Print shops and board converters trim sheets all day, and the offcuts fall out of the trimmer close to the floor. People now carry them away by hand. They need a low inclined conveyor with a cleated belt that rolls under the trimmer's waste outlet, catches the offcuts and lifts them into the hopper of a taller conveyor that the customer already has. It runs whole shifts indoors, dry, in paper dust. Some trimmers throw to the left, some to the right. One person rolls it into place on a flat floor and parks it there. A fitter must be able to change the belt on site without taking the frame apart.

The taller conveyor has a switched outlet for it: 400 V three-phase, 10 A, five poles and earth. Its starter, overload relay and emergency stop serve both machines.

The maker is a small machine builder with sheet-metal, welding, machining and printing shops, and the usual suppliers of castings, mouldings, extrusions, forgings, coatings and standard parts.

| Target or limit | Value |
|---|---|
| Made a year | 150 |
| Length × width × height | at most 1,750 × 650 × 600 mm |
| Mass | at most 60 kg |
| Trimmer outlet | 250 mm above the floor, 700 mm long |
| Offcuts | up to 320 mm wide; strips of 5 mm must not escape |
| Load on the belt at once | 8 kg |
| Output | 400 kg an hour |
| Free height under the discharge, for the hopper's edge | 350 mm |
| Guarding | no draw-in point within reach (ISO 13857) |

The designer's answer:

**Low at one end, high at the other**

The outlet leaves 250 mm for belt, hopper and everything above them. The other end must discharge over a 350 mm edge, so the belt has to climb about 390 mm. I size for 10 kg on the belt, which leaves a quarter in reserve.

| Choice | Alternative | Why it loses |
|---|---|---|
| Flat run, then incline | One straight incline | Within 1,750 mm it has about 1,620 mm to climb 390, or 14°. After 700 mm of loading the belt itself is 261 mm high |
| One belt through the bend | Two belts | A second drive, and a transfer gap that catches paper strips |
| 38° slope | 25° | About 1,900 mm long. 31° just fits; 45° raises the belt's lift at the bend from 260 to 306 N |
| Fixed walls | Corrugated sidewalls on the belt | The return run is 38 mm above the floor; a 40 mm sidewall would drag |
| Motor inside the drum | Gearmotor on the side | The machine is 576 mm wide; another 100 mm breaks the limit |

Heights add up from the floor: 23 mm of air, 15 mm cleats and a 54 mm belt loop round 50 mm rollers put the belt's top at 92 mm. The hopper rim is at 138 mm. A bolt-on upstand reaches 212 mm and fits either wall, for trimmers that throw left or right.

**Holding the belt down in the bend**

Each run of the belt is set to 400 N. At the bend this lifts it with 2 × 400 × sin 19° = 260 N. Cleats rule out a roller across the full width, so the belt is 500 mm wide with 350 mm cleats, and its bare margins are held down.

Fixed shoes would add about 260 × 0.3 = 78 N of drag, more than the motor can spare. I use two 22 mm rollers a side on 688 bearings. They carry 65 N each, or 130 N if the belt is set twice too tight. Their stub axles then see 130 × 31.5 = 4,095 N·mm at the shoulder, or 175 MPa in the 6.2 mm thread relief, even without the shoulder's support; cold-drawn 11SMnPb30 yields above 375 MPa. The rollers are crowned, because the belt bows up between them.

**Drive**

I estimate the drag at 155 N with 10 kg on the incline; 98 × sin 38° = 60 N of it is pure lift. The drum motor gives 7 N·m / 0.04175 m = 168 N at 0.4 m/s. The drum is wrapped by 183°, so friction of 0.16 is enough to drive the belt. Eight cleats stand 415 mm apart, so about one passes each second; 400 kg an hour is then 0.12 kg a cleat.

**Keeping thin strips in**

The walls leave a 380 mm trough. Along the hopper, polyurethane strips press on the belt. On the incline, UHMW-PE strips float on sleeves and lie on the belt by their own weight, with 2.5 mm of travel for wear and wall errors. Under the drum, a slit polyurethane blade wipes off what clings and gives way to the cleats.

**A frame that turns a corner**

A single folded side can't take its flanges through the bend without slits and welds. Each side is therefore three milled plates joined by two folded rails, 48 × 14 × 2 mm. The plates carry the drum, the rollers and the take-up. Their tongues, 70 mm long, fit inside the rails, and the rail ends butt on a step that takes the belt's pull. With 610 N spread over the 1,077 mm between wheels, each side bends with 41 N·m. The rail's section modulus is about 1,830 mm³, so it sees 22 MPa; 304 yields at about 205 MPa. Four cross members set the width.

The tail axle slides 35 mm on two M6 screws: 20 mm to slacken, 15 mm to tighten. A laced belt opens by drawing a pin, so the frame stays shut when the belt is changed.

**Fingers**

Guards inside the loop close the nips at drum, knee roller and tail roller to 4 mm. Side covers and a pan close the flat return run down to 8 mm above the floor. The covers begin more than 850 mm, an arm's reach, before the pan's mouth.

**Pieces and processes at 150 a year**

No piece needs a mould or press tool of its own.

| Pieces | Material | Process, and what it asks |
|---|---|---|
| Frame plates, leg brackets | 6061-T6 | Milled, anodised; inside corners rounded for the cutter |
| Rails, beds, ribs, walls, most guards | stainless 304, 1.2 to 2 mm | Laser and brake; bend radius of one thickness, flanges stop short of corners |
| Tail pan, side covers | 5052-H32, 1.5 mm | Laser and brake |
| Cross members, legs, tie | 6063-T6 | Sawn from bar or slot profile, tapped |
| Roller tubes | 6061-T6 | Turned |
| Axles, stub axles | 11SMnPb30 | Turned, zinc-plated |
| Hold-down rollers, shields; belt guides | acetal | Turned; sawn and milled |
| Cleats | soft PVC | Extruded, cut, welded to the belt |
| Edge strips, flap, stripper blade | polyurethane | Cut from sheet; the flap bent hot |
| Wear strips | UHMW-PE, 4 mm | Cut |
| Return guides | PA12 | Printed |

Bought: drum motor, belt, castors, bearings, terminal box, plug, studs and screws. The motor's thermal cut-out goes to two poles of the plug, so that a trip drops the other conveyor's contactor.

**Assembly**

1. Build both sides on the bench, with hold-down rollers, legs and tail castors.
2. Fit cross members, beds and nip guards to the far side, then rollers and drum.
3. Slide on the belt from the open side, and close the frame with the near side.
4. Tension the belt; add leg tie, leg castors, side covers and pan.
5. Fit hopper, incline walls and stripper, then wire and test.

**Check against the brief**

| Target | Verdict |
|---|---|
| 150 a year | No moulds or press tools; the hours per machine are still to be worked out, for about three a week |
| Size, 1,750 × 650 × 600 mm | Met: 1,592 × 576 × 557 mm; the incline's cover must keep within the limit too |
| Mass, 60 kg | To be weighed: the pieces add up to about 52 kg, without the incline's cover and the tail's lever |
| Under the outlet, 250 mm | Met: 212 mm at the upstand |
| Outlet length, 700 mm | Met: 801 mm |
| Offcuts 320 mm wide | Met: about 359 mm between the rubber edges |
| 5 mm strips stay in | To be tested, above all at the bend |
| 8 kg on the belt | To be tested: 155 N estimated at 10 kg, against 168 N |
| 400 kg an hour | To be tested |
| 350 mm under the discharge | 357 mm under the stripper as drawn; tolerances still to be added up |
| Guarding | Missed under the incline: the nips are closed to 4 mm, but the return run is open there, and its cleats run down to 23 mm above the floor |
| Supply | Power met: 120 W, 400 V, 0.25 A of the outlet's 10 A. Open: the outlet must have the cut-out's two poles in its holding circuit, which the buyer has to confirm |
| Belt change on site | To be tested; the frame stays shut |
| Whole shifts in paper dust | To be tested: bearings and terminal box are sealed; the drum motor's maker must confirm continuous duty |
| Rolled and parked by one person | Missed: it rolls straight and two wheels lock, but steering it takes the tail's lever |

The offcuts leave over the stripper bar at 376 mm, but the stripper hangs below that, and it sets the length of the incline. On an incline 35 mm shorter it would hang 35 × sin 38° = 22 mm lower, at 335 mm, and strike the hopper's edge. At 357 mm it has 7 mm to spare for worn wheels and building errors. I have yet to sum wheel wear, play in the tongues and sag; if they need more, the incline must grow.

The incline's return run needs a fixed cover, underneath and on both sides, from the stripper to the side covers. Its gaps have to be worked out to ISO 13857; it adds to the 52 kg, and strips that pass the blade will gather in it.

Other weak spots:
- Drive reserve is only about 8% at 10 kg. If the loaded belt stalls, or slips on a dusty drum, it needs a stronger motor or a lagged drum.
- Too much tension bows the belt up at the bend. At 800 N I expect it to use up nearly all the wear strips' float. I must work out the belt's stretch at 400 N, for the fitter to set it by.
- All four wheels are fixed, so steering means lifting the tail. A lever on swivel castors must take that lift, to spare backs and feet, and hook into the end wall, whose narrow lower edge could slip off it; its length follows from the tail's weight, still to be measured.
- A cleat can push a clinging strip past the blade. The incline's cover must catch it in a tray that can be emptied.

I still have to draw the incline's cover and the tail's lever into the model that follows. I won't release it for building until both are in.

design.py (build123d, millimetres) builds the pieces and their assembly, and ends with product, the parts list, where each made piece names the folder of its shop programs. Its other words: bodies: what moves as one, the first standing still; joins: how the copies of a body hold; joints: a tree, each at 0 in the pose drawn; after: joints that move first; holds_by: the pair that keeps a setting, or hand, or load; flexible: thin and springy; stops: copies that meet at the end of a range; couples: gears, screws, belts and cables; rolls: how it runs on the floor; order: each copy with the way it comes from, and how far; show: about six seconds of the product at work; comes_out: pulls right out; along: threaded on before the wire is fixed; limbs: a latch, tab or flap that bends as part of its piece; carries: the load of its use; yearly: how many are made in a year; spec: the ratings, loads, sizes and flows of such a product; drives: what moves each axis; tools: tool points with their payload; harnesses: wires and cables with their ends, holds and runs, cut to length. Part 1 of 4:

FILE: design.py
"""Horizontal-to-incline cleated belt conveyor for paper offcuts, driven by a drum motor."""

from math import acos, asin, atan2, cos, degrees, dist, radians, sin, tan

from build123d import *


# x = 0 at the bend, the tail lies toward +x. On the incline s runs up the belt and h stands square above it.
NEAR, FAR = -1, 1
SIDES = (NEAR, FAR)
CLEAR = {3: 3.4, 4: 4.5, 5: 5.5, 6: 6.6, 8: 9}
CORE = {4: (3.3, 2.5), 5: (4.2, 2.5), 6: (5, 3), 8: (6.8, 4)}  # tap drill, and how far it goes past a blind thread
PITCH = {3: 0.5, 4: 0.7, 5: 0.8, 6: 1, 8: 1.25, 16: 1.5}
SUNK_HEAD = 2.24  # ISO 10642: the head, in thread diameters
BUTTON_HEAD = {5: (9.5, 2.75, 3), 6: (10.5, 3.3, 4), 8: (14, 4.4, 5)}  # ISO 7380: diameter, height, key
WASHER = {6: (6.4, 12, 1.6), 8: (8.4, 16, 1.6)}  # ISO 7089
HEAVY_WASHER = (4.3, 12, 1.6)  # DIN 7349
LOCK_WASHER = {4: (4.3, 8, 0.5), 6: (6.4, 11, 0.7)}  # DIN 6798 A
STUD_L, STUD_COLLAR, STUD_HOLE = 10, (5.5, 0.8), 6  # M4 weld studs
SHEET = 1.5  # walls, side covers and tail guards; every inside bend radius is one thickness
LIGHT_SHEET = 1.2  # beds, and the two nip guards of the incline
SEAM = 0.3  # each wall stops so far short of a mitre

# Belt
SLOPE = 38
BELT_Z, BELT_W, BELT_T = 92, 500, 2
BEND_R = 120  # to which the belt bows up between its hold-down rollers
MARGIN_BEND, THROAT_BEND = (25, 19.5), (108, 4)  # the belt takes the bend in two arcs: their radius, and the straight between them
MARGIN_Y = 207  # where the margin's bend begins to open into the throat's
LACE_X, LACE_W, LACE_SINK = 550, 6, 0.2  # the plastic spiral lace, whose pin is drawn to open the belt
CLEATS, CLEAT_L, CLEAT_H, FIRST_CLEAT_X = 8, 350, 15, 720
CLEAT_FOOT, CLEAT_SOLE, CLEAT_ROOT, CLEAT_TIP, CLEAT_R = 10, 1.5, 4, 2.5, 1
CLEAT_SEAM_W, CLEAT_SEAM_T = 16, 0.6  # the weld seam along both sides of the foot

# Drum motor
DRUM_S, DRUM_D, DRUM_L, DRUM_CROWN = 638, 81.5, 510, 0.4  # far enough up for the stripper to clear the hopper's edge
DRUM_SPEED = 560  # degrees a second, for 0.4 m/s
DRUM_H = -BELT_T - DRUM_D / 2
SHAFT_D, SHAFT_FLATS, SHAFT_END, SLOT_PLAY = 20, 14, 271, 0.2
SLOT_S, SLOT_RECESS, SLOT_R = 621, 6, 3.5  # the slot's round end is a recess
SET_SCREW_L, SET_SCREW_SINK = 16, 18
ELBOW_Y, ELBOW_L, ELBOW_W, ELBOW_D = 283, 28, 15, 14
OIL_PLUG_AF, OIL_PLUG_H = 8, 5
DRUM_WALL, DRUM_PLAY = 2.5, 0.05
DRUM_FLANGE, DRUM_HUB = (DRUM_D - 2 * DRUM_WALL, 241, 257), (36, 225, 259)  # diameter, and y from and to
GEAR_CASE, MOTOR_CASE = (60, DRUM_PLAY - DRUM_HUB[1], -160), (70, -160, -10)

# Frame: on each side two folded rails join a head, a knee and a tail plate, whose tongues fit inside them
WALL_Y, PLATE_IN = 276, 260
PLATE_OUT = WALL_Y - SHEET
PLATE_T = PLATE_OUT - PLATE_IN
MEMBER_X, MEMBER_S, MEMBER_PITCH = (40, 830), (60, 519), 20
MEMBER_W, MEMBER_H, MEMBER_THREAD = 16, 40, 22
RAIL_H, RAIL_END = 48, 12
RAIL_T, RAIL_FLANGE = 2, 14
RAIL_X, RAIL_S = ((start - RAIL_END, end + RAIL_END) for start, end in (MEMBER_X, MEMBER_S))
MEMBER_DROP = RAIL_H / 2
TONGUE_L, TONGUE_PLAY, TONGUE_CHAMFER = 70, 0.2, 2
TONGUE_H, TONGUE_T = RAIL_H - 2 * (RAIL_T + TONGUE_PLAY), PLATE_T - RAIL_T
TONGUE_Y = PLATE_IN + TONGUE_T / 2
TONGUE_STUD, TONGUE_STUD_L = 50, 20  # from the rail's end, and its length
PLATE_TOP, PLATE_LOW, PLATE_R = TONGUE_H / 2 - MEMBER_DROP, -TONGUE_H / 2 - MEMBER_DROP, 4.5
HEAD_S, HEAD_DEPTH = 690, 89
HEAD_EDGE = ((HEAD_S, -62), (673, -HEAD_DEPTH), (620, -HEAD_DEPTH), (565, -51))
KNEE_R = 20
PLATE_TAIL_X = 968
TAIL_RELIEF_X, TAIL_RELIEF = 850, 1  # from here on the tail plates stand clear of the hopper's welded corners
LEAD_IN = 1  # on the seats of the roller axles
FLAT_BED_FLANGE, INCLINE_BED_FLANGE, BED_SCREW_Y = 36, 32, (-200, 0, 200)
RIB_L, RIB_W, RIB_H, RIB_X, RIB_S = 480, 20, 25, (240, 435, 630), 288
GUARD_L, GUARD_EDGE, GUARD_SCREW_Y = 490, 10, (-160, 160)  # nip guards
DRUM_GUARD, KNEE_GUARD = (90, MEMBER_DROP - BELT_T), (43, 27)  # reach, to 4 from the roller, and height from the screws
GUARD_FLOOR, GUARD_FLOOR_L = (69, 35), 512  # the drum guard's lower flange: reach, and depth from the screws
GUIDE_SCREW = (540, -29)
GUIDE_L, GUIDE_H, GUIDE_T, GUIDE_TOP, GUIDE_LEAD = 40, 45, 8, 5, 2
GUIDE_S = MEMBER_S[1] + MEMBER_W / 2
CLIP_HOLE, CLIP_SINK = (536, -41), 8
CLIP_STUDS, EARTH_STUD, RAIL_STUD_L = ((400, -36), (170, -36)), (290, -35), 16  # on the far rail
RAIL_STUD_COLLAR, COLLAR_SINK = (7.5, 0.8), 10  # ISO 13918 PT M6, and the countersink that takes it

# Tail and knee rollers, take-up
ROLLER_D, ROLLER_BORE, ROLLER_L, ROLLER_CROWN = 50, 36, 510, 0.2
ROLLER_DROP = BELT_T + ROLLER_D / 2
TAIL_X, TAKE_UP, TAKE_UP_SCREW_L = 900, (-20, 15), 90
LOCK_X, LOCK_SCREW_L, LOCK_THREAD = 950, 12, 23
B6302, B688 = (15, 42, 13, 23.6), (8, 16, 5, 10.6)  # bore, outside, width, inner ring
ROLLER_SEAT_Y = 241
AXLE_COLLAR, COLLAR_RUN_OUT = (21, 8), 4  # the shoulder for a 6302: diameter and width
RING_PLAY = (0.3, 0.5)  # each inner ring slides on the axle: its room toward the collar, and toward the shield
AXLE_D, SPIGOT_D, KNEE_BORE, KNEE_SOCKET, END_PLAY, TIGHT = 18, 12.9, 13, 8, 0.5, 0.01
KNEE_AXLE_END, TAIL_AXLE_END = (PLATE_IN + depth - END_PLAY for depth in (KNEE_SOCKET, TONGUE_T))
SHIELD_Y, SHIELD_END = ROLLER_SEAT_Y + B6302[2] + RING_PLAY[1], PLATE_IN - END_PLAY - SHEET
SHIELD_D, SHIELD_BORE, SHIELD_W, SHIELD_HUB = 48, 12.8, SHIELD_END - SHIELD_Y, (21, 1.5)
KNEE_SHIM = (13, 19, SHEET)  # DIN 988

# Tail guard, which travels with the take-up
NIP_GAP = 4  # to the roller and to both runs of the belt
TAIL_GUARD_H, TAIL_GUARD_FLANGE = ROLLER_D - 2 * NIP_GAP, 10.5
ARM_REACH, ARM_EAR, ARM_TAB, ARM_R = ROLLER_D / 2 + NIP_GAP + SHEET, (-14, 24), (32, 24), 3  # the ear from and to; the tab's width and length
ARM_PIN, ARM_PIN_D, ARM_PIN_L = (18, 15), 5, 6  # toward the head and up from the axle
PIN_GROOVE_DEPTH, PIN_OVERRUN = 6.5, 1
GUARD_STUD_Y, GUARD_STUD_PITCH, GUARD_SLOT_L = 245, 16, 8

# Tail pan and side covers
FLOOR_GAP = 8  # under the side covers and the pan's lip: too low for a finger
PAN_X, PAN_Z, PAN_FLANGE, PAN_FLANGE_END = (846, 965), 12, 15, 942
PAN_RAMP_X, PAN_RAMP = 858, 20  # where its floor folds down to the lip, and by how many degrees
PAN_SCREW_X, PAN_SCREW_Y, PAN_THREAD = (858, 934), 268.5, 9
SIDE_X, SIDE_Y, SIDE_FLANGE, SIDE_SOLE = (-10, 844), 258.5, 16, 22  # they begin more than 850, an arm's reach, before the pan's lip
SIDE_STUD_X, SIDE_NOSE_DROP = (45, 280, 515, 750, 825), 2
CASTOR_GAP, FORK_NOTCH_W, SOLE_NOTCH = 3, 30, 7  # where a side cover passes the tail castor

# Hold-down rollers, two a side: small enough to reach in under the walls' slopes as far as the wear strips
HOLD_D, HOLD_W, HOLD_Y = 22, 49, 204
HOLD_CROWN = (1.3, 18)  # depth and length of the arc at each end: it follows the belt's bow, so that no edge creases the belt
HOLD_SEAT, HOLD_BORE = B688[1] - 0.08, 14  # housing seat 688, pressed into acetal
STUB_AF, STUB_THREAD, STUB_TIP, STUB_PLAY, CENTRE_DEPTH = 14, 12, 2.5, 0.2, 2
STUB_RELIEF, STUB_COLLAR, CIRCLIP_GROOVE = (6.2, 2.65), (10, 2), (5, 0.75)  # diameter and width
CIRCLIP_D, CIRCLIP_MOUTH, CIRCLIP_T = 11, 4.1, 0.7  # DIN 6799 size 5
STUB_REACH, STUB_GROOVE = PLATE_IN - HOLD_Y - HOLD_W, PLATE_IN - HOLD_Y + STUB_PLAY
EAR_NECK, EAR_H = 24.5, 22

# Undercarriage: slot profile 40 x 40
LEG_X, LEG_W, LEG_Z = -285, 40, (70, 202)  # profile and slot cover end under the returning belt, and a bracket goes on to the rail
LEG_Y, LEG_L = PLATE_IN - LEG_W / 2, LEG_Z[1] - LEG_Z[0]
PROFILE_R, VOID_D, VOID_PITCH = 4, 5.5, 29.5
GROOVE_MOUTH, GROOVE_LIP, GROOVE_W, GROOVE_FLOOR, GROOVE_BEVEL = 8.2, 4.5, 20, 12.25, 4.5  # slot I8
COVER_W, COVER_T = 12, 0.8
NECK_T, FOOT_T, FOOT_BEVEL, NUT_POCKET = 5, 8, (9, 6.5), (16, 10)  # leg bracket
RETURN_L, RETURN_H, RETURN_SLOPE, RETURN_LIP, RETURN_R = 30, 26.5, 35, 14, 1  # return guide
RETURN_SCREW, RETURN_FLOOR, RETURN_BORE = (-14, -30), 5, 8
TIE_Z, TIE_Y, TIE_PLATE_T, KEY_HOLE, CORE_THREAD = 92, PLATE_IN - LEG_W, 2, 7, 25
TAIL_CASTOR_X = 792
LEG_CASTOR = (50, 18, LEG_Z[0], 8)  # wheel, tread, height, stem
TAIL_CASTOR = (35, 16, BELT_Z - RAIL_H, 6)
STEM_L, STEM_THREAD = 14, 16  # what stands out of a castor's centre bolt, and its tapped hole
FORK_T, FORK_PLAY, WHEEL_AXLE, WHEEL_BORE, AXLE_HEAD, TREAD_T, TREAD_R, WHEEL_DISH = 2, 0.5, 6, 6.1, 3, 7, 4, 2
BRAKE_UP, BRAKE_NUT, BRAKE_SCREW_L, BRAKE_TURN = 13, (9, 4), 16, 360  # wheel lock on the inner cheek of each leg castor

# Walls
THROAT_Y, WALL_DROP, WALL_GAP = 190, 25, 3
CREASE_H, WALL_PITCH = 21, 45
RIDGE_H = CREASE_H + (WALL_Y - THROAT_Y) * tan(radians(WALL_PITCH))
NOSE_S, NOSE_DROP, NOSE_RAKE = 703, 52, 45
NOSE_TIP, RIDGE_RUN_OUT, SKIRT_SHORT = 5, 4, 8  # points are blunted where folds run out
GUSSET_S, GUSSET_X, WALL_GUSSET_L, HOPPER_GUSSET_L = (140, 455), (270, 680), 66, 48
GUSSET_LIFT, GUSSET_RELIEF = 8, 5
LIP_Z, HOPPER_PITCH = 98, 25
RIM_Z = LIP_Z + (WALL_Y - THROAT_Y) * tan(radians(HOPPER_PITCH))
END_X, END_LIP_X, END_PITCH = 978, 916, 20
END_RETURN = 12  # stiffens the end wall's lower edge, by which the tail is lifted
END_LIP_Z = RIM_Z - (END_X - END_LIP_X) * tan(radians(END_PITCH))
END_LIP_Y = THROAT_Y + (END_LIP_Z - LIP_Z) / tan(radians(HOPPER_PITCH))
END_SLOPE = (END_X - END_LIP_X) / cos(radians(END_PITCH))
STRIP_X, STRIP_T, STRIP_REACH = (28, 900), 1.5, 12  # the reach past the wall's lip presses the strip's edge 1.8 onto the belt
STRIP_W, STRIP_STUDS, STRIP_STUD_PITCH, STRIP_STUD_UP, STRIP_SLOT = 35, 5, 190, 24, 12
STRIP_TONGUE, STRIP_RUN_OUT = 6, (12, 3)  # laps the wear strip, and is cut back where the belt rises
STRIP_RELIEF, STRIP_BEVEL = 8, 6  # its corner keeps off hold-down roller and wear strip, anywhere in the slots
STRIP_CLAMP_L, STRIP_CLAMP_W, STRIP_CLAMP_T = 840, 15, 3
WEAR_T, WEAR_H, WEAR_END_X, WEAR_PLAY, WEAR_R = 4, 17.5, 23, 2, 1  # wear strip behind the incline wall's skirt
WEAR_STUD_S, WEAR_STUD_H, WEAR_STUD_L, WEAR_TRAVEL = (65, 204, 342, 481, 620), 9, 12, 2.5  # it floats so far up and down
WEAR_SLEEVE = (4.2, 6, 4)  # bore, outside, length
WEAR_SLOT_W = (10, 10, 10, 10, 6.5)  # the slot at the drum places the strip, the others let it grow with warmth
WEAR_ROOM = STUD_COLLAR[1] + WEAR_SLEEVE[2]  # between skirt and washers
WEAR_Y = THROAT_Y + SHEET + WEAR_ROOM / 2
UPSTAND_X, UPSTAND_Y, UPSTAND_H, UPSTAND_FOOT, UPSTAND_R = (128, 908), 262, 80, 68, 15
UPSTAND_T = 2
UPSTAND_HOLE_X, UPSTAND_HOLE_Y = (188, 508, 828), 230
WELD_NUT_HOLE = 6
FLAP_W, FLAP_T, FLAP_R, FLAP_PITCH, FLAP_L = 376, 2, 8, 55, 32
FLAP_ROOT, FLAP_LIFT = 5, 45  # where it bends, down from its corner, and by how many degrees as a cleat passes
FLAP_GRIP = (30, 56)  # down the end wall's slope, from and to
STUD_Y, STUD_DOWN, CLAMP_W, CLAMP_R = (-160, 0, 160), 42, 20, 2

# Stripper: a slit rubber blade, clamped to a yoke, which stands square to the belt under the drum
CHEEK_S, CHEEK_TOP, CHEEK_KNEE, CHEEK_RAKE, CHEEK_R = (642, 685), -51, -73, 30, 3
CHEEK_SCREWS = ((651, -58), (678, -58))
YOKE_T, POST_TOP, POST_W = 2, -92, 48  # the yoke's sheet, and its web beside the blade
POST_NIP, POST_STEP = -89, 20  # inside the head plates the posts rise to 4 from the belt
YOKE_LIP, YOKE_LIP_H, YOKE_RELIEF = 20, -141, 3
YOKE_Y = PLATE_OUT + YOKE_T
BAR_L, BAR_W, BAR_T, BAR_H, BAR_SCREW_Y = 548, 20, 3, -157, (-240, -80, 80, 240)
BAR_LOW, BAR_BEVEL, BAR_LAND = 8, 20, 0.3  # its lower edge from the screws; the upper one is bevelled, so that offcuts slide over it
BLADE_T = 3
BLADE_W, BLADE_REACH, BLADE_R = 450, 73.5, 4  # the reach counts from the screws, and is 1 to 1.5 more than the room under the belt
BLADE_ROOT, BLADE_SWING = 20, 50  # where it bends, up from the screws, and by how many degrees as a cleat passes
BLADE_FINGERS, SLIT_W, SLIT_ROOT, SLIT_HOLE = 20, 0.5, 24, 3
BLADE_DROP = 2  # its open slots let it down by so much, and up by 5 as it wears

# Terminal box
BOX_Y, BOX_L, BOX_W, BOX_H, BOX_WALL, LID_H = 120, 125, 80, 45, 4, 12
BOX_R, BOX_POST, LID_R, LID_THREAD, LID_SCREW_IN = 5, 12.5, 1.5, 12, 6
LID_SCREWS = [(u * (BOX_L / 2 - LID_SCREW_IN), v * (BOX_W / 2 - LID_SCREW_IN)) for u in SIDES for v in SIDES]
SEAL_D, SEAL_IN, SEAL_GROOVE = 1.8, 1.9, (2.2, 1.4)  # cord, its line from the lid's edge, width and depth of its groove
BOX_SCREWS, BONDED_SEAL = [(-50, 0), (40, 0)], (5.7, 10, 1)
BOSS_D, BOSS_H, BOSS_THREAD = 9, 10, 8  # the threads are blind, so that the box stays tight
EARTH_SCREWS, LUG_T = [(-38, -9), (-38, 9)], 0.8
BOND_SCREW = (31, 10)  # outside, in the corner post beside the glands
GLAND_V, GLAND_W = (-18, 18), 28
TERMINAL_U, TERMINAL_POLES, TERMINAL_PITCH, TERMINAL_W, TERMINAL_H = -7, 5, 10, 18, 15
TERMINAL_BASE, TERMINAL_ENTRY = 9, 5  # heights of the strip's body and of its wire holes

# Cable and plug
CABLE_D = 7.5
BOND_D = 4
RING_HOLE, RING_D, RING_T, RING_L, BARREL_BORE, BARREL_L = 6.5, 11, 1, 16, 3.6, 6  # ring lug DIN 46234 6-6
BARREL_R = BARREL_BORE / 2 + RING_T
CLIP_REACH, CLIP_R, CLIP_T, CLIP_W = 14, 6, 1.6, 9
MOTOR_TIE, SUPPLY_TIE, BOND_TIE = (-12, 180), (12, 152), (0, 135)  # cable ties on the far leg: x from its middle, and z
CABLE_LAY = [
    (-80, 290, 105), (-20, 290, 130), (25, 288, 168), (58, 280, 183), (78, 260, 166), (79, 232, 146), (70, 202, 133), (67, 164, 120), (77, 108, 110),
    (113, 56, 108), (156, 37, 108), (193, 54, 111), (213, 98, 117), (256, 130, 124), (315, 118, 129), (378, 67, 127), (451, 11, 137),
    (506, -36, 151), (536, -64, 165), (578, -72, 191), (632, -56, 205), (694, -27, 192), (733, 6, 154), (720, 19, 130), (638, 12, 136),
    (566, 8, 162), (485, -6, 168), (423, 3, 160), (374, 2, 148), (315, -21, 135), (250, -34, 112), (202, -24, 102), (166, -1, 97),
    (158, 39, 100), (187, 65, 118), (240, 65, 125), (319, 59, 120), (416, 43, 104), (494, -9, 120), (521, -55, 121), (557, -68, 114),
    (577, -54, 110), (580, -21, 107), (527, 15, 110), (444, 53, 120), (378, 109, 115), (328, 159, 122), (287, 189, 109), (249, 177, 100),
    (244, 139, 101), (285, 99, 119), (346, 52, 127), (429, 33, 120), (511, 27, 99), (545, -1, 103), (550, -16, 127), (533, -14, 152),
    (507, 8, 157), (477, 44, 146), (429, 70, 138), (359, 85, 137), (287, 109, 136), (231, 169, 124), (192, 179, 108), (164, 146, 98),
    (181, 100, 97), (245, 32, 121), (310, -2, 132), (386, -24, 127), (453, -61, 114), (510, -52, 99), (555, -9, 97), (543, 44, 100),
    (505, 88, 96), (460, 119, 102), (399, 134, 103), (322, 115, 119), (251, 64, 139), (219, 13, 134), (229, -28, 130), (260, -39, 132),
    (310, -15, 140), (369, 11, 138), (445, 14, 124), (487, -15, 124), (508, -66, 124), (533, -109, 115), (577, -121, 116), (618, -96, 117),
    (638, -39, 117), (614, 21, 111), (578, 68, 109), (531, 96, 106), (501, 87, 105), (485, 57, 100),
]
PLUG_AT, PLUG_HEADING, PLUG_W, PLUG_L = (366, -86), 49, 27, 88
HOOD_L, HOOD_R, HOOD_END, INSERT_W, PIN_PITCH = 48, 4, 64, 21, (6, 9)


def polar(point, length, angle):
    return point[0] + length * cos(radians(angle)), point[1] + length * sin(radians(angle))


def rise(s, h):
    """A place on the incline, counted from the bend."""
    return polar(polar((0, 0), s, 180 - SLOPE), h, 90 - SLOPE)


def knee(h):
    """The place that lies h above both runs of the belt, counted from the bend."""
    return h * tan(radians(SLOPE / 2)), h


def both_runs(point):
    """A place over the flat run, and its like over the incline."""
    return [point, rise(*point)]


def bend_centres(radius, straight):
    """The centres of the two arcs in which the belt takes the bend, counted from the bend."""
    return both_runs((knee(radius)[0] + straight / 2 / cos(radians(SLOPE / 2)), radius))


def above_floor(point):
    return point[0], BELT_Z + point[1]


def up(s, h):
    """x and z of a place on the incline."""
    return above_floor(rise(s, h))


def on_head(s, h):
    """A place on the incline, counted from the belt's face over the drum."""
    return DRUM_S - s, h


def on_bracket(x, h):
    """Where the incline's level h passes over the leg, counted from the middle of its top."""
    return x, BELT_Z - LEG_Z[1] + (h - (LEG_X + x) * sin(radians(SLOPE))) / cos(radians(SLOPE))


def mitre(z, h):
    """x and s of the place where the level z meets the incline's level h."""
    x = (h - (z - BELT_Z) * cos(radians(SLOPE))) / sin(radians(SLOPE))
    return x, (z - BELT_Z) * sin(radians(SLOPE)) - x * cos(radians(SLOPE))


def outward(point, y, side):
    """A place on one side of the machine, with its z pointing outward."""
    return Location((point[0], side * y, point[1]), (-90 * side, 0, 0))


def section_at(y):
    """A plane along the machine, with x and z as its axes; it faces the near side."""
    return Plane.XZ.offset(-y)


DRUM, TAIL, KNEE = up(DRUM_S, DRUM_H), (TAIL_X, BELT_Z - ROLLER_DROP), above_floor(knee(-ROLLER_DROP))
STUB_HOLES = both_runs(polar(bend_centres(*MARGIN_BEND)[0], HOLD_D / 2 - MARGIN_BEND[0], 90 - SLOPE / 4))
HOLDS = [(above_floor(hole), side) for side in SIDES for hole in STUB_HOLES]
LEG_WHEEL, TAIL_WHEEL = (LEG_X, LEG_CASTOR[0] / 2), (TAIL_CASTOR_X, TAIL_CASTOR[0] / 2)
SCREW_H = (MEMBER_PITCH / 2 - MEMBER_DROP, -MEMBER_PITCH / 2 - MEMBER_DROP)
WALL_SCREWS, FRAME_SCREWS = ([(x, BELT_Z + h) for x in MEMBER_X] + [up(s, h) for s in MEMBER_S] for h in SCREW_H)
BRACKET_HOLES = [on_bracket(0, h) for h in SCREW_H]
# Where a rail's end butts on a plate; x points into the rail
HEAD_SHOULDERS = [Location(on_head(RAIL_S[1], -MEMBER_DROP), 0)]
KNEE_SHOULDERS = [Location((RAIL_X[0], -MEMBER_DROP), 0), Location(rise(RAIL_S[0], -MEMBER_DROP), 180 - SLOPE)]
TAIL_SHOULDERS = [Location((RAIL_X[1] - TAIL_X, -MEMBER_DROP), 180)]
ON_INCLINE = Location((0, 0, BELT_Z), (0, SLOPE, 0))  # its x is -s, its z is h
ON_STRIPPER = ON_INCLINE * Plane((-CHEEK_S[0] - YOKE_T, 0, BAR_H), (0, -1, 0), (-1, 0, 0)).location  # its y is h, its z is s
ON_BOX = Plane((LEG_X - LEG_W / 2, BOX_Y, TIE_Z), (0, 1, 0), (-1, 0, 0)).location


# ---------------------------------------------------------------- belt line

def belt_runs(depth, bend=THROAT_BEND):
    """The straight runs of the belt in running order, depth under its carrying face: start, end and the angle of the face's normal."""
    wheels = [(TAIL, ROLLER_DROP - depth), *((above_floor(centre), -bend[0] - depth) for centre in bend_centres(*bend)),
              (DRUM, -DRUM_H - depth), (KNEE, ROLLER_DROP - depth)]
    runs = []
    for (a, ra), (b, rb) in zip(wheels, wheels[1:] + wheels[:1]):
        normal = degrees(atan2(b[1] - a[1], b[0] - a[0]) - acos((ra - rb) / dist(a, b)))
        runs.append((polar(a, ra, normal), polar(b, rb, normal), normal))
    return runs


def belt_stations():
    """How far along the belt each straight run starts; the last is the length of the loop."""
    runs, stations = belt_runs(BELT_T / 2), [0]
    for (start, end, normal), (onward, _, next_normal) in zip(runs, runs[1:] + runs[:1]):
        wrap = radians((next_normal - normal + 90) % 360 - 90)
        stations.append(stations[-1] + dist(start, end) + dist(end, onward) * wrap / 2 / sin(wrap / 2))
    return stations


def cleat_place(number):
    stations = belt_stations()
    along = TAIL_X - FIRST_CLEAT_X + number * stations[-1] / CLEATS
    run = max(k for k, station in enumerate(stations) if station <= along)
    start, _, normal = belt_runs(0)[run]
    x, z = polar(start, along - stations[run], normal + 90)
    return Location((x, 0, z), (0, 90 - normal, 0))


# ---------------------------------------------------------------- features

def setback(angle, t=SHEET, r=SHEET):
    """From the outside corner of a fold to where its radius starts."""
    return (r + t) * tan(radians(angle / 2))


def wall_face(y, z, heading):
    """The outside face of a flange that runs along x and starts at the corner y, z."""
    return Plane((0, y, z), (1, 0, 0), (0, -sin(radians(heading)), cos(radians(heading))))


def cross_face(x, z, heading):
    """The outside face of a flange that runs along y and starts at the corner x, z."""
    return Plane((x, 0, z), (0, -1, 0), (-sin(radians(heading)), 0, cos(radians(heading))))


def flange(face, outline, t=SHEET):
    with BuildSketch(face) as blank:
        Polygon(*outline, align=None)
    extrude(blank.sketch, t, dir=face.z_dir)


def fold(face, at, ends, angle, t=SHEET, r=SHEET):
    """The bend that carries on from a flange's edge."""
    edge = Plane(face.from_local_coords((sum(ends) / 2, at, t / 2)), face.x_dir, face.y_dir)
    with BuildSketch(edge) as section:
        Rectangle(ends[1] - ends[0], t)
    revolve(section.sketch, Axis(face.from_local_coords((0, at, r + t)), face.x_dir), angle)


def channel(length, height, width, t):
    """A folded channel along x, with its outer face at z = 0 and its flanges hanging down."""
    with BuildSketch(Plane.YZ) as section:
        with Locations((0, -width)):
            RectangleRounded(height, 2 * width, 2 * t)
            RectangleRounded(height - 2 * t, 2 * (width - t), t, mode=Mode.SUBTRACT)
            Rectangle(height, width, align=(Align.CENTER, Align.MAX), mode=Mode.SUBTRACT)
    extrude(section.sketch, length / 2, both=True)


def drill(face, points, d, depth=SHEET):
    """Holes from a plane along its normal, or against it if the depth is negative."""
    with BuildSketch(face) as holes:
        with Locations(*points):
            Circle(d / 2)
    extrude(holes.sketch, depth, dir=face.z_dir, mode=Mode.SUBTRACT)


def tap(face, points, d, depth):
    """Blind threads from a plane along its normal, with the core hole and its point beyond them."""
    core, beyond = CORE[d]
    drill(face, points, d, depth)
    drill(face, points, core, depth + beyond)
    with Locations(*(face.location * Pos(*point, depth + beyond) for point in points)):
        Cone(core / 2, 0, 0.3 * core, align=STANDING, mode=Mode.SUBTRACT)


def turned(profile, mode=Mode.ADD):
    """A body of revolution about z, from radii and heights."""
    with BuildSketch(Plane.XZ) as half:
        Polygon(*profile, align=None)
    revolve(half.sketch, Axis.Z, mode=mode)


def barrel(d, start, end, mode=Mode.ADD):
    """A cylinder about z, between two heights."""
    with Locations((0, 0, (start + end) / 2)):
        Cylinder(d / 2, abs(end - start), mode=mode)


def hexagon(af, z, height, mode=Mode.ADD):
    with BuildSketch(Plane.XY.offset(z)) as outline:
        RegularPolygon(af / 2, 6, major_radius=False)
    extrude(outline.sketch, height, mode=mode)


def flats(af, start, end):
    """Two flats, square to y, on each end of a shaft that lies along z."""
    with Locations(*((0, way * af, side * (start + end) / 2) for side in SIDES for way in SIDES)):
        Box(2 * af, af, end - start, mode=Mode.SUBTRACT)


def both_ends(half):
    """A turned profile that is the same at both ends."""
    return [*half, *((r, -z) for r, z in reversed(half))]


def other_hand(part, about=Plane.XZ):
    with BuildPart() as piece:
        add(part)
        mirror(about=about, mode=Mode.REPLACE)
    return piece.part


STANDING = (Align.CENTER, Align.CENTER, Align.MIN)
HANGING = (Align.CENTER, Align.CENTER, Align.MAX)
HOPPER_FACE = wall_face(WALL_Y, RIM_Z, 180 + HOPPER_PITCH)
END_FACE = cross_face(END_X, RIM_Z, 180 + END_PITCH)
FLAP_SEAT = END_FACE.offset(SHEET)
FLAP_FOLD = FLAP_SEAT.from_local_coords((0, FLAP_GRIP[1]))
FLAP_FACE = cross_face(FLAP_FOLD.X, FLAP_FOLD.Z, 180 + FLAP_PITCH)
UPSTAND_Z = LIP_Z + (UPSTAND_Y - THROAT_Y) * tan(radians(HOPPER_PITCH))
UPSTAND_FACE = wall_face(-UPSTAND_Y, UPSTAND_Z, -HOPPER_PITCH)
UPSTAND_HOLES, HOPPER_HOLES = ([(x, (y - UPSTAND_HOLE_Y) / cos(radians(HOPPER_PITCH))) for x in UPSTAND_HOLE_X] for y in (UPSTAND_Y, WALL_Y))
GUARD_HOLES = [(side * GUARD_STUD_Y, way * GUARD_STUD_PITCH / 2) for side in SIDES for way in SIDES]
STRIP_HOLES = [((k - (STRIP_STUDS - 1) / 2) * STRIP_STUD_PITCH, -STRIP_STUD_UP) for k in range(STRIP_STUDS)]
WEAR_HOLES = [(-s, WEAR_STUD_H) for s in WEAR_STUD_S]


# ---------------------------------------------------------------- frame

def make_side_rail(ends, castor=None):
    """Turned over, a rail serves the other side."""
    length = ends[1] - ends[0]
    with BuildPart() as rail:
        channel(length, RAIL_H, RAIL_FLANGE, RAIL_T)
        with GridLocations(length - 2 * RAIL_END, MEMBER_PITCH, 2, 2):
            Hole(CLEAR[8] / 2)
        if castor:
            drill(section_at(RAIL_H / 2), [(castor - sum(ends) / 2, TONGUE_Y - PLATE_OUT)], CLEAR[6], RAIL_H)
    return rail.part


def make_flat_side_rail():
    return make_side_rail(RAIL_X, TAIL_CASTOR_X)


def make_incline_side_rail():
    return make_side_rail(RAIL_S)


def tongue_holes(shoulder):
    return [tuple((shoulder * Pos(RAIL_END, way * MEMBER_PITCH / 2)).position)[:2] for way in SIDES]


def tongue(shoulder):
    """Steps a plate down to fit inside a rail. Its chamfers clear the rail's bends and run out past the shoulder."""
    outer, bevel = Plane(shoulder * Pos(Z=PLATE_T)), RAIL_T + TONGUE_CHAMFER + 1
    with BuildSketch(outer) as rebate:
        Rectangle(2 * TONGUE_L, 3 * RAIL_H, align=(Align.MIN, Align.CENTER))
    extrude(rebate.sketch, -RAIL_T, mode=Mode.SUBTRACT)
    with BuildSketch(outer) as chamfers:
        with Locations(*((TONGUE_L / 2, way * (TONGUE_H / 2 + 1)) for way in SIDES)):
            SlotCenterToCenter(TONGUE_L, 2 * bevel)
    extrude(chamfers.sketch, 0.5 - bevel, taper=45, mode=Mode.SUBTRACT)
    drill(Plane.XY, tongue_holes(shoulder), CLEAR[8], PLATE_T)


def stud_holes(shoulders):
    return [tuple((shoulder * Pos(X=TONGUE_STUD)).position)[:2] for shoulder in shoulders]


def stud_seats(shoulders):
    """A stud on the rail holds each tongue, so that a side of the frame is one unit; the countersink takes its collar."""
    with Locations(*((*hole, TONGUE_T) for hole in stud_holes(shoulders))):
        CounterSinkHole(CLEAR[6] / 2, COLLAR_SINK / 2, TONGUE_T, 90)


def head_outline():
    end = RAIL_S[1] - TONGUE_L
    corners = [(end, PLATE_LOW), (end, PLATE_TOP), (HEAD_S, PLATE_TOP), *HEAD_EDGE, (RAIL_S[1], PLATE_LOW)]
    with BuildSketch() as outline:
        Polygon(*(on_head(*corner) for corner in corners), align=None)
        fillet(outline.vertices(), PLATE_R)
    return outline.sketch


def drum_slots():
    """The seat of the drum's shaft, and the recess over it; both are open toward the head."""
    width, mouth = SHAFT_FLATS + SLOT_PLAY, HEAD_S + SHAFT_FLATS
    with BuildSketch() as seat:
        with Locations(on_head(mouth, DRUM_H)):
            RectangleRounded(mouth - DRUM_S + SHAFT_D / 2, width, SLOT_R, align=(Align.MIN, Align.CENTER))
    with BuildSketch() as recess:
        with Locations(on_head((mouth + SLOT_S) / 2, DRUM_H)):
            SlotOverall(mouth - SLOT_S, width)
    return seat.sketch, recess.sketch


def make_near_head_plate():
    """Carries the drum motor. As on the other plates, z = 0 is the inner face."""
    seat, recess = drum_slots()
    with BuildPart() as plate:
        extrude(head_outline(), PLATE_T)
        tongue(*HEAD_SHOULDERS)
        stud_seats(HEAD_SHOULDERS)
        extrude(seat, PLATE_T, mode=Mode.SUBTRACT)
        extrude(Pos(Z=PLATE_T) * recess, -SLOT_RECESS, mode=Mode.SUBTRACT)
        drill(Plane.XY, [on_head(*screw) for screw in CHEEK_SCREWS], 5, PLATE_T)
        with Locations((*on_head(*CLIP_HOLE), PLATE_T)):
            CounterSinkHole(6 / 2, CLIP_SINK / 2, PLATE_T, 90)
        with Locations((*on_head(*GUIDE_SCREW), PLATE_T)):
            CounterSinkHole(CLEAR[6] / 2, SUNK_HEAD * 6 / 2, PLATE_T, 90)
        drill(section_at(PLATE_TOP), [(0, TONGUE_T / 2)], CLEAR[6], SET_SCREW_SINK)  # set screw on the shaft
        drill(section_at(PLATE_TOP), [(0, TONGUE_T / 2)], 6, PLATE_TOP - DRUM_H)
    return plate.part


def make_far_head_plate():
    return other_hand(make_near_head_plate(), Plane.XY)


def knee_outline():
    flat, incline = ([(end + TONGUE_L, PLATE_LOW), (end + TONGUE_L, PLATE_TOP),
                      (EAR_NECK, PLATE_TOP), (EAR_NECK, EAR_H)]  # roller ear
                     for end in (RAIL_X[0], RAIL_S[0]))
    with BuildSketch() as outline:
        Polygon(*flat, *(rise(*corner) for corner in reversed(incline)), knee(PLATE_LOW), align=None)
        heel, *corners = outline.vertices().sort_by_distance((*knee(PLATE_LOW), 0))
        fillet(corners, PLATE_R)
        fillet(outline.vertices().sort_by_distance(heel)[0], KNEE_R)
    return outline.sketch


def make_near_knee_plate():
    """Sets the slope, and carries the knee roller and two hold-down rollers."""
    with BuildPart() as plate:
        extrude(knee_outline(), PLATE_T)
        for shoulder in KNEE_SHOULDERS:
            tongue(shoulder)
        stud_seats(KNEE_SHOULDERS)
        drill(Plane.XY, STUB_HOLES, 8, PLATE_T)
        with Locations(Pos(*knee(-ROLLER_DROP)) * Rot(X=180)):
            CounterSinkHole(KNEE_BORE / 2, KNEE_BORE / 2 + LEAD_IN, KNEE_SOCKET, 90)
    return plate.part


def make_far_knee_plate():
    return other_hand(make_near_knee_plate(), Plane.XY)


def tail_outline():
    with BuildSketch() as outline:
        with Locations((PLATE_TAIL_X - TAIL_X, -MEMBER_DROP)):
            RectangleRounded(PLATE_TAIL_X - RAIL_X[1] + TONGUE_L, TONGUE_H, PLATE_R, align=(Align.MAX, Align.CENTER))
    return outline.sketch


def take_up_slot():
    with BuildSketch() as slot:
        with Locations((sum(TAKE_UP) / 2, -ROLLER_DROP)):
            SlotOverall(TAKE_UP[1] - TAKE_UP[0] + SPIGOT_D, SPIGOT_D + SLOT_PLAY)
    return slot.sketch


def pin_groove():
    """Guides the pin of a guard arm."""
    with BuildSketch() as groove:
        with Locations((sum(TAKE_UP) / 2 - ARM_PIN[0], ARM_PIN[1] - ROLLER_DROP)):
            SlotCenterToCenter(TAKE_UP[1] - TAKE_UP[0] + 2 * PIN_OVERRUN, ARM_PIN_D + SLOT_PLAY)
    return groove.sketch


def make_near_tail_plate():
    """The tail axle slides in a slot in the inner face; the take-up screw comes in from the end, and its lock screw from below."""
    with BuildPart() as plate:
        extrude(tail_outline(), PLATE_T)
        tongue(*TAIL_SHOULDERS)
        with Locations((TAIL_RELIEF_X - TAIL_X, -MEMBER_DROP, PLATE_T)):
            Box(PLATE_TAIL_X - TAIL_RELIEF_X, RAIL_H, TAIL_RELIEF, align=(Align.MIN, Align.CENTER, Align.MAX), mode=Mode.SUBTRACT)
        extrude(take_up_slot(), TONGUE_T, mode=Mode.SUBTRACT)
        chamfer(plate.edges(Select.LAST).group_by(Axis.Z)[0], LEAD_IN)
        extrude(pin_groove(), PIN_GROOVE_DEPTH, mode=Mode.SUBTRACT)
        drill(Plane.YZ, [(-ROLLER_DROP, TONGUE_T / 2)], CLEAR[6], PLATE_TAIL_X - TAIL_X)
        underside = Plane.ZX.offset(PLATE_LOW)
        tap(underside, [(TONGUE_T / 2, LOCK_X - TAIL_X)], 6, LOCK_THREAD)
        tap(underside, [(TONGUE_T / 2, TAIL_CASTOR_X - TAIL_X)], TAIL_CASTOR[3], STEM_THREAD)
        tap(underside, [(PAN_SCREW_Y - PLATE_IN, x - TAIL_X) for x in PAN_SCREW_X], 4, PAN_THREAD)
    return plate.part


def make_far_tail_plate():
    return other_hand(make_near_tail_plate(), Plane.XY)


def make_cross_member():
    with BuildPart() as member:
        Box(MEMBER_W, 2 * PLATE_IN, MEMBER_H)
        for side in SIDES:
            tap(Plane((0, side * PLATE_IN, 0), (1, 0, 0), (0, -side, 0)), [(0, -MEMBER_PITCH / 2), (0, MEMBER_PITCH / 2)], 8, MEMBER_THREAD)
        drill(Plane.YZ.offset(-MEMBER_W / 2), [(y, 0) for y in BED_SCREW_Y + GUARD_SCREW_Y], 5, MEMBER_W)
    return member.part


def make_bed(members, depth, t=LIGHT_SHEET):
    """A slider pan with its top at z = 0; its end flanges are screwed to two cross members."""
    length, back = members[1] - members[0] - MEMBER_W, setback(90, t, t)
    with BuildPart() as bed:
        Box(length - 2 * back, BELT_W - 2 * back, t, align=HANGING)
        for turn, reach, width in ((0, BELT_W, length), (90, length, BELT_W), (180, BELT_W, length), (270, length, BELT_W)):
            half = width / 2 - 2 * back
            top = Plane(Rot(Z=turn) * wall_face(0, 0, 180).location)
            skirt = Plane(Rot(Z=turn) * wall_face(-reach / 2, 0, 270).location)
            fold(top, reach / 2 - back, (-half, half), 90, t, t)
            flange(skirt, [(-half, back), (half, back), (half, depth), (-half, depth)], t)
            if turn % 180:
                drill(skirt, [(y, MEMBER_DROP - BELT_T) for y in BED_SCREW_Y], CLEAR[5], t)
    return bed.part


def make_flat_bed():
    return make_bed(MEMBER_X, FLAT_BED_FLANGE)


def make_incline_bed():
    return make_bed(MEMBER_S, INCLINE_BED_FLANGE)


def folded_angle(length, width, height, t, holes=()):
    """An angle along x, with its outside corner on that axis: the top runs toward -y, and the web hangs down."""
    back, half = setback(90, t, t), length / 2
    top, web = wall_face(0, 0, 180), wall_face(0, 0, 90)
    flange(web, [(-half, -height), (half, -height), (half, -back), (-half, -back)], t)
    fold(web, -back, (-half, half), 90, t, t)
    flange(top, [(-half, back), (half, back), (half, width), (-half, width)], t)
    if holes:
        drill(web, holes, CLEAR[5], t)


def make_bed_rib():
    """Spot-welded under a bed, so that it stays flat under the load."""
    with BuildPart() as rib:
        folded_angle(RIB_L, RIB_W, RIB_H, SHEET)
    return rib.part


def make_drum_guard():
    """A channel that carries the belt on from the incline bed and boxes in the drum's nip; its lower flange stops a finger before the drum can lift it there."""
    (reach, height), (floor_reach, depth), t = DRUM_GUARD, GUARD_FLOOR, LIGHT_SHEET
    back, floor = setback(90, t, t), wall_face(0, -height - depth, 0)
    end = [(GUARD_L / 2, -back), (GUARD_L / 2, -GUARD_EDGE), (GUARD_FLOOR_L / 2, -GUARD_EDGE), (GUARD_FLOOR_L / 2, -floor_reach)]
    with BuildPart() as guard:
        folded_angle(GUARD_L, reach, height + depth - back, t, [(y, -height) for y in GUARD_SCREW_Y])
        fold(floor, -back, (-GUARD_L / 2, GUARD_L / 2), 90, t, t)
        flange(floor, [*((-x, y) for x, y in end), *reversed(end)], t)
    return guard.part


def make_knee_guard():
    """Fills the nip where the returning belt runs onto the knee roller."""
    reach, height = KNEE_GUARD
    with BuildPart() as guard:
        folded_angle(GUARD_L, reach, height + GUARD_EDGE, LIGHT_SHEET, [(y, -height) for y in GUARD_SCREW_Y])
    return guard.part

def make_tail_pan():
    """Closes the tail from below, and stands between the cleats and the fingers that lift the end wall. The cleats come in over a ramp."""
    back, (front, rear), top = setback(90), PAN_X, BELT_Z + PLATE_LOW
    outside, start, end, crest = PLATE_IN + SHEET, PAN_RAMP_X + back, rear - 2 * back, setback(PAN_RAMP)
    sole, cheek, seat = wall_face(0, PAN_Z, 0), wall_face(outside, 0, 90), wall_face(PLATE_IN, top, 180)
    half, screen = outside - 2 * back, cross_face(rear, 0, 90)
    ramp, ramp_l = cross_face(PAN_RAMP_X, PAN_Z + SHEET, 180 + PAN_RAMP), (PAN_Z - FLOOR_GAP) / sin(radians(PAN_RAMP)) + crest / 2
    with BuildPart() as pan:
        flange(sole, [(PAN_RAMP_X + crest, 0), (rear - back, 0), (rear - back, outside - back), (start, outside - back), (start, half), (PAN_RAMP_X + crest, half)])
        fold(sole, outside - back, (start, end), 90)
        flange(cheek, [(front, PAN_Z + back), (end, PAN_Z + back), (end, top - back), (front, top - back)])
        fold(seat, -back, (front, PAN_FLANGE_END), 90)
        with BuildSketch(seat) as outline:
            Polygon((front, -PAN_FLANGE), (PAN_FLANGE_END, -PAN_FLANGE), (PAN_FLANGE_END, -back), (front, -back), align=None)
            fillet(outline.vertices().group_by(Axis.Y)[0], CLAMP_R)
        extrude(amount=SHEET)
        drill(seat, [(x, PLATE_IN - PAN_SCREW_Y) for x in PAN_SCREW_X], CLEAR[4])
        mirror(about=Plane.XZ)
        fold(cross_face(rear, PAN_Z, 0), -back, (-half, half), 90)
        flange(screen, [(-half, PAN_Z + back), (half, PAN_Z + back), (half, top), (-half, top)])
        fold(cross_face(PAN_RAMP_X, PAN_Z + SHEET, 180), -crest, (-half, half), PAN_RAMP)
        flange(ramp, [(-half, crest), (half, crest), (half, ramp_l), (-half, ramp_l)])
    return pan.part


def make_far_side_cover():
    """Shuts the slot under the flat rail from the knee to the tail pan, so that no hand reaches the pan's mouth. Its sole bridges the castor's notch."""
    back, (front, rear), top = setback(90), SIDE_X, BELT_Z - RAIL_H
    low, high, edge, wheel, fork = FLOOR_GAP + back, top - back, SIDE_Y - back, TAIL_CASTOR[0] / 2 + CASTOR_GAP, FORK_NOTCH_W / 2
    sole, web, seat = wall_face(0, FLOOR_GAP, 0), wall_face(SIDE_Y, 0, 90), wall_face(SIDE_Y - SHEET, top, 180)
    shoulder = TAIL_WHEEL[1] + wheel * tan(radians(45 / 2))
    before, behind = ([(TAIL_CASTOR_X + way * x, z) for x, z in ((wheel, low), (wheel, shoulder), (fork, shoulder + wheel - fork), (fork, high))] for way in SIDES)
    panels = ([(front, low), *before, (RAIL_X[0], high), (front, high - SIDE_NOSE_DROP)], [(rear, low), *behind, (rear, high)])
    with BuildPart() as cover:
        with BuildSketch(sole) as outline:
            Polygon((front, SIDE_Y - SIDE_SOLE), (rear, SIDE_Y - SIDE_SOLE), (rear, edge), (front, edge), align=None)
            fillet(outline.vertices().group_by(Axis.Y)[0], CLAMP_R)
            with Locations((TAIL_CASTOR_X, SIDE_Y)):
                RectangleRounded(2 * wheel, 2 * SOLE_NOTCH, CLAMP_R, mode=Mode.SUBTRACT)
        extrude(amount=SHEET)
        for panel in panels:
            foot, head = (sorted(x for x, z in panel if z == level) for level in (low, high))
            fold(sole, edge, foot, 90)
            flange(web, panel)
            fold(seat, -back, head, 90)
            with BuildSketch(seat) as outline:
                Polygon((head[0], -SIDE_FLANGE), (head[1], -SIDE_FLANGE), (head[1], -back), (head[0], -back), align=None)
                fillet(outline.vertices().group_by(Axis.Y)[0], CLAMP_R)
            extrude(amount=SHEET)
        drill(seat, [(x, SIDE_Y - SHEET - TONGUE_Y) for x in SIDE_STUD_X], STUD_HOLE)
    return cover.part


def make_near_side_cover():
    return other_hand(make_far_side_cover())


def make_belt_guide():
    """Steers the belt's edge onto the drum; it butts on the cross member, which keeps it from turning."""
    with BuildPart() as guide:
        Box(GUIDE_L, GUIDE_T, GUIDE_H, align=(Align.MAX, Align.CENTER, Align.MAX))
        chamfer(guide.edges().filter_by(Axis.Z), GUIDE_LEAD)
        drill(section_at(GUIDE_T / 2), [(GUIDE_S - GUIDE_SCREW[0], GUIDE_SCREW[1] - GUIDE_TOP)], CLEAR[6], GUIDE_T)
    return guide.part


# ---------------------------------------------------------------- undercarriage

def profile_section():
    """Profile 40 x 40 with four slots I8, and a core that is tapped M8."""
    groove = [(0, COVER_W / 2), (-COVER_T, COVER_W / 2), (-COVER_T, GROOVE_MOUTH / 2), (-GROOVE_LIP, GROOVE_MOUTH / 2), (-GROOVE_LIP, GROOVE_W / 2),
              (GROOVE_BEVEL - GROOVE_FLOOR, GROOVE_W / 2), (-GROOVE_FLOOR, GROOVE_W / 2 - GROOVE_BEVEL)]
    with BuildSketch() as section:
        RectangleRounded(LEG_W, LEG_W, PROFILE_R)
        with PolarLocations(LEG_W / 2, 4):
            Polygon(*both_ends(groove), align=None, mode=Mode.SUBTRACT)
        with GridLocations(VOID_PITCH, VOID_PITCH, 2, 2):
            Circle(VOID_D / 2, mode=Mode.SUBTRACT)
        Circle(CORE[8][0] / 2, mode=Mode.SUBTRACT)
    return section.sketch


def profile_bar(length, lower_thread):
    extrude(profile_section(), length)
    drill(Plane.XY, [(0, 0)], 8, lower_thread)
    drill(Plane.XY.offset(length), [(0, 0)], 8, -CORE_THREAD)


def make_leg():
    with BuildPart() as leg:
        profile_bar(LEG_L, STEM_THREAD)
        drill(section_at(LEG_W / 2), [(0, TIE_Z - LEG_Z[0])], KEY_HOLE, LEG_W)  # lets the key reach the tie's screw
    return leg.part


def make_leg_tie():
    with BuildPart() as tie:
        profile_bar(2 * TIE_Y, CORE_THREAD)
    return tie.part


def make_near_leg_bracket():
    """Its key fits inside the incline rail, its neck passes the belt's edge, and its foot reaches under the belt onto the leg."""
    half = LEG_W / 2
    top = [on_bracket(half, PLATE_TOP), on_bracket(-half, PLATE_TOP)]
    with BuildPart() as bracket:
        with BuildSketch():
            Polygon((-half, 0), (half, 0), *top, align=None)
        extrude(amount=-NECK_T)
        with BuildSketch():  # key
            Polygon(on_bracket(-half, PLATE_LOW), on_bracket(half, PLATE_LOW), *top, align=None)
        extrude(amount=TONGUE_T)
        chamfer(bracket.edges().group_by(Axis.Z)[-1].filter_by(Axis.Y, reverse=True), TONGUE_CHAMFER)
        with BuildSketch():  # foot
            Polygon((-half, 0), (half, 0), (half, FOOT_T - FOOT_BEVEL[1]), (half - FOOT_BEVEL[0], FOOT_T), (-half, FOOT_T), align=None)
        extrude(amount=-LEG_W)
        with Locations(*((*hole, TONGUE_T) for hole in BRACKET_HOLES)):
            CounterSinkHole(CLEAR[6] / 2, COLLAR_SINK / 2, NECK_T + TONGUE_T, 90)
        drill(Plane.XY.offset(-NECK_T), BRACKET_HOLES, *NUT_POCKET)
        with Locations(Location((0, FOOT_T, -half), (-90, 0, 0))):
            CounterSinkHole(CLEAR[8] / 2, SUNK_HEAD * 8 / 2, FOOT_T, 90)
        drill(section_at(FOOT_T), [RETURN_SCREW], 4, FOOT_T)
    return bracket.part


def make_far_leg_bracket():
    return other_hand(make_near_leg_bracket(), Plane.XY)


def make_near_return_guide():
    """Stands on the leg bracket's foot and fills the wedge under the returning belt, to 3 from it; its lip keeps the belt's edge off the neck."""
    front, low = -LEG_W / 2, RETURN_H - RETURN_L * tan(radians(RETURN_SLOPE))
    with BuildPart() as guide:
        for lip, reach, lead in ((RETURN_LIP, GUIDE_T, GUIDE_LEAD), (0, LEG_W, 0)):
            with BuildSketch(Plane.XY.offset(-NECK_T)) as outline:
                Polygon((front, 0), (front + RETURN_L, 0), (front + RETURN_L, low + lip), (front, RETURN_H + lip), align=None)
                fillet(outline.vertices().sort_by(Axis.Y)[2:], RETURN_R)
            extrude(amount=NECK_T - reach)
            if lead:
                with Locations(Location((front, 0, -reach), (0, 45, 0))):
                    Box(lead, 2 * (RETURN_H + lip), lead, mode=Mode.SUBTRACT)
        drill(section_at(0), [RETURN_SCREW], CLEAR[4], -RETURN_FLOOR)
        drill(section_at(RETURN_FLOOR), [RETURN_SCREW], RETURN_BORE, -RETURN_H)
    return guide.part


def make_far_return_guide():
    return other_hand(make_near_return_guide(), Plane.XY)


def make_slot_cover():
    """A plastic strip whose two springy legs are squeezed into the mouth of the slot."""
    half = [(COVER_W / 2 - 0.3, 0), (COVER_W / 2 - 0.3, -COVER_T), (4, -COVER_T), (GROOVE_MOUTH / 2 + 0.2, -GROOVE_LIP),
            (3.8, -5.5), (3.4, -5.5), (3.2, -COVER_T)]
    with BuildPart() as cover:
        with BuildSketch():
            Polygon(*((-x, y) for x, y in half), *reversed(half), align=None)
        extrude(amount=LEG_L)
    return cover.part


def make_slot_nut():
    """Slot nut I8, M5; z = 0 bears under the lips."""
    half = [(3.9, 1.5), (3.9, 0), (7, 0), (7, -3), (4, -6)]
    with BuildPart() as nut:
        with BuildSketch(Plane.YZ):
            Polygon(*((-y, z) for y, z in half), *reversed(half), align=None)
        extrude(amount=11, both=True)
        Hole(2.5)
    return nut.part


def make_tie_plate():
    """Plate of the standard fastening for slot I8: z = 0 bears under the leg's lips, and two lugs in the tie's slots keep it from twisting."""
    with BuildPart() as plate:
        Box(16, 36, TIE_PLATE_T, align=STANDING)
        with GridLocations(0, 34, 1, 2):
            Box(8, TIE_PLATE_T, 2 * GROOVE_LIP, align=HANGING)
        Hole(4.2)
    return plate.part


def make_castor(wheel_d, tread, height, stem, lock=False):
    """The fork with its axle along y, and the wheel. The lock is a nut on the cheek at -y, whose wing screw bears on the wheel's web."""
    top, gap, hub = height - wheel_d / 2, tread + 2 * FORK_PLAY, wheel_d / 2 - TREAD_T
    outside = gap / 2 + FORK_T
    with BuildPart() as fork:
        with BuildSketch(Plane.XZ):
            Polygon((-stem, 0), (stem, 0), (hub, top), (-hub, top), align=None)
            Circle(stem)
        extrude(amount=outside, both=True)
        fillet(fork.edges().filter_by(Axis.X).group_by(Axis.Z)[-1], 1.5 * FORK_T)
        with Locations((0, 0, top - FORK_T)):
            Box(wheel_d, gap, height, align=HANGING, mode=Mode.SUBTRACT)
        Cylinder(WHEEL_AXLE / 2, gap, rotation=(90, 0, 0))
        with BuildSketch(section_at(-outside), section_at(outside + AXLE_HEAD)):
            RegularPolygon(stem / 2 + 1, 6, major_radius=False)
        extrude(amount=AXLE_HEAD)
        barrel(stem, top, top + STEM_L)
        barrel(BUTTON_HEAD[stem][0], top - FORK_T - BUTTON_HEAD[stem][1], top - FORK_T)
        if lock:
            with Locations(Location((0, -outside, BRAKE_UP), (90, 0, 0))):
                Cylinder(BRAKE_NUT[0] / 2, BRAKE_NUT[1], align=STANDING)
            drill(section_at(-gap / 2), [(0, BRAKE_UP)], 5, FORK_T + BRAKE_NUT[1])
    with BuildPart() as wheel:
        Cylinder(wheel_d / 2, tread)
        fillet(wheel.edges().filter_by(GeomType.CIRCLE), TREAD_R)
        for side in SIDES:
            face, web = side * tread / 2, side * (tread / 2 - WHEEL_DISH)
            turned([(WHEEL_AXLE, face), (WHEEL_AXLE, web), (hub, web), (hub, face)], Mode.SUBTRACT)
        Hole(WHEEL_BORE / 2)
    return fork.part, wheel.part


# ---------------------------------------------------------------- drive, rollers and belt

def make_drum_stator():
    """The standing part of the drum motor: shafts with flats, gear case, motor, oil plug and cable elbow."""
    with BuildPart() as stator:
        barrel(SHAFT_D, -SHAFT_END, SHAFT_END)
        barrel(*GEAR_CASE)
        barrel(*MOTOR_CASE)
        flats(SHAFT_FLATS, PLATE_IN - END_PLAY, SHAFT_END)
        hexagon(OIL_PLUG_AF, -SHAFT_END, -OIL_PLUG_H)
        barrel(SHAFT_FLATS - 1, SHAFT_END, ELBOW_Y)
        with Locations((0, 0, ELBOW_Y)):
            Box(ELBOW_W, ELBOW_W, ELBOW_W)
            Cylinder(ELBOW_D / 2, ELBOW_L, rotation=(0, 90, 0), align=STANDING)
    return stator.part
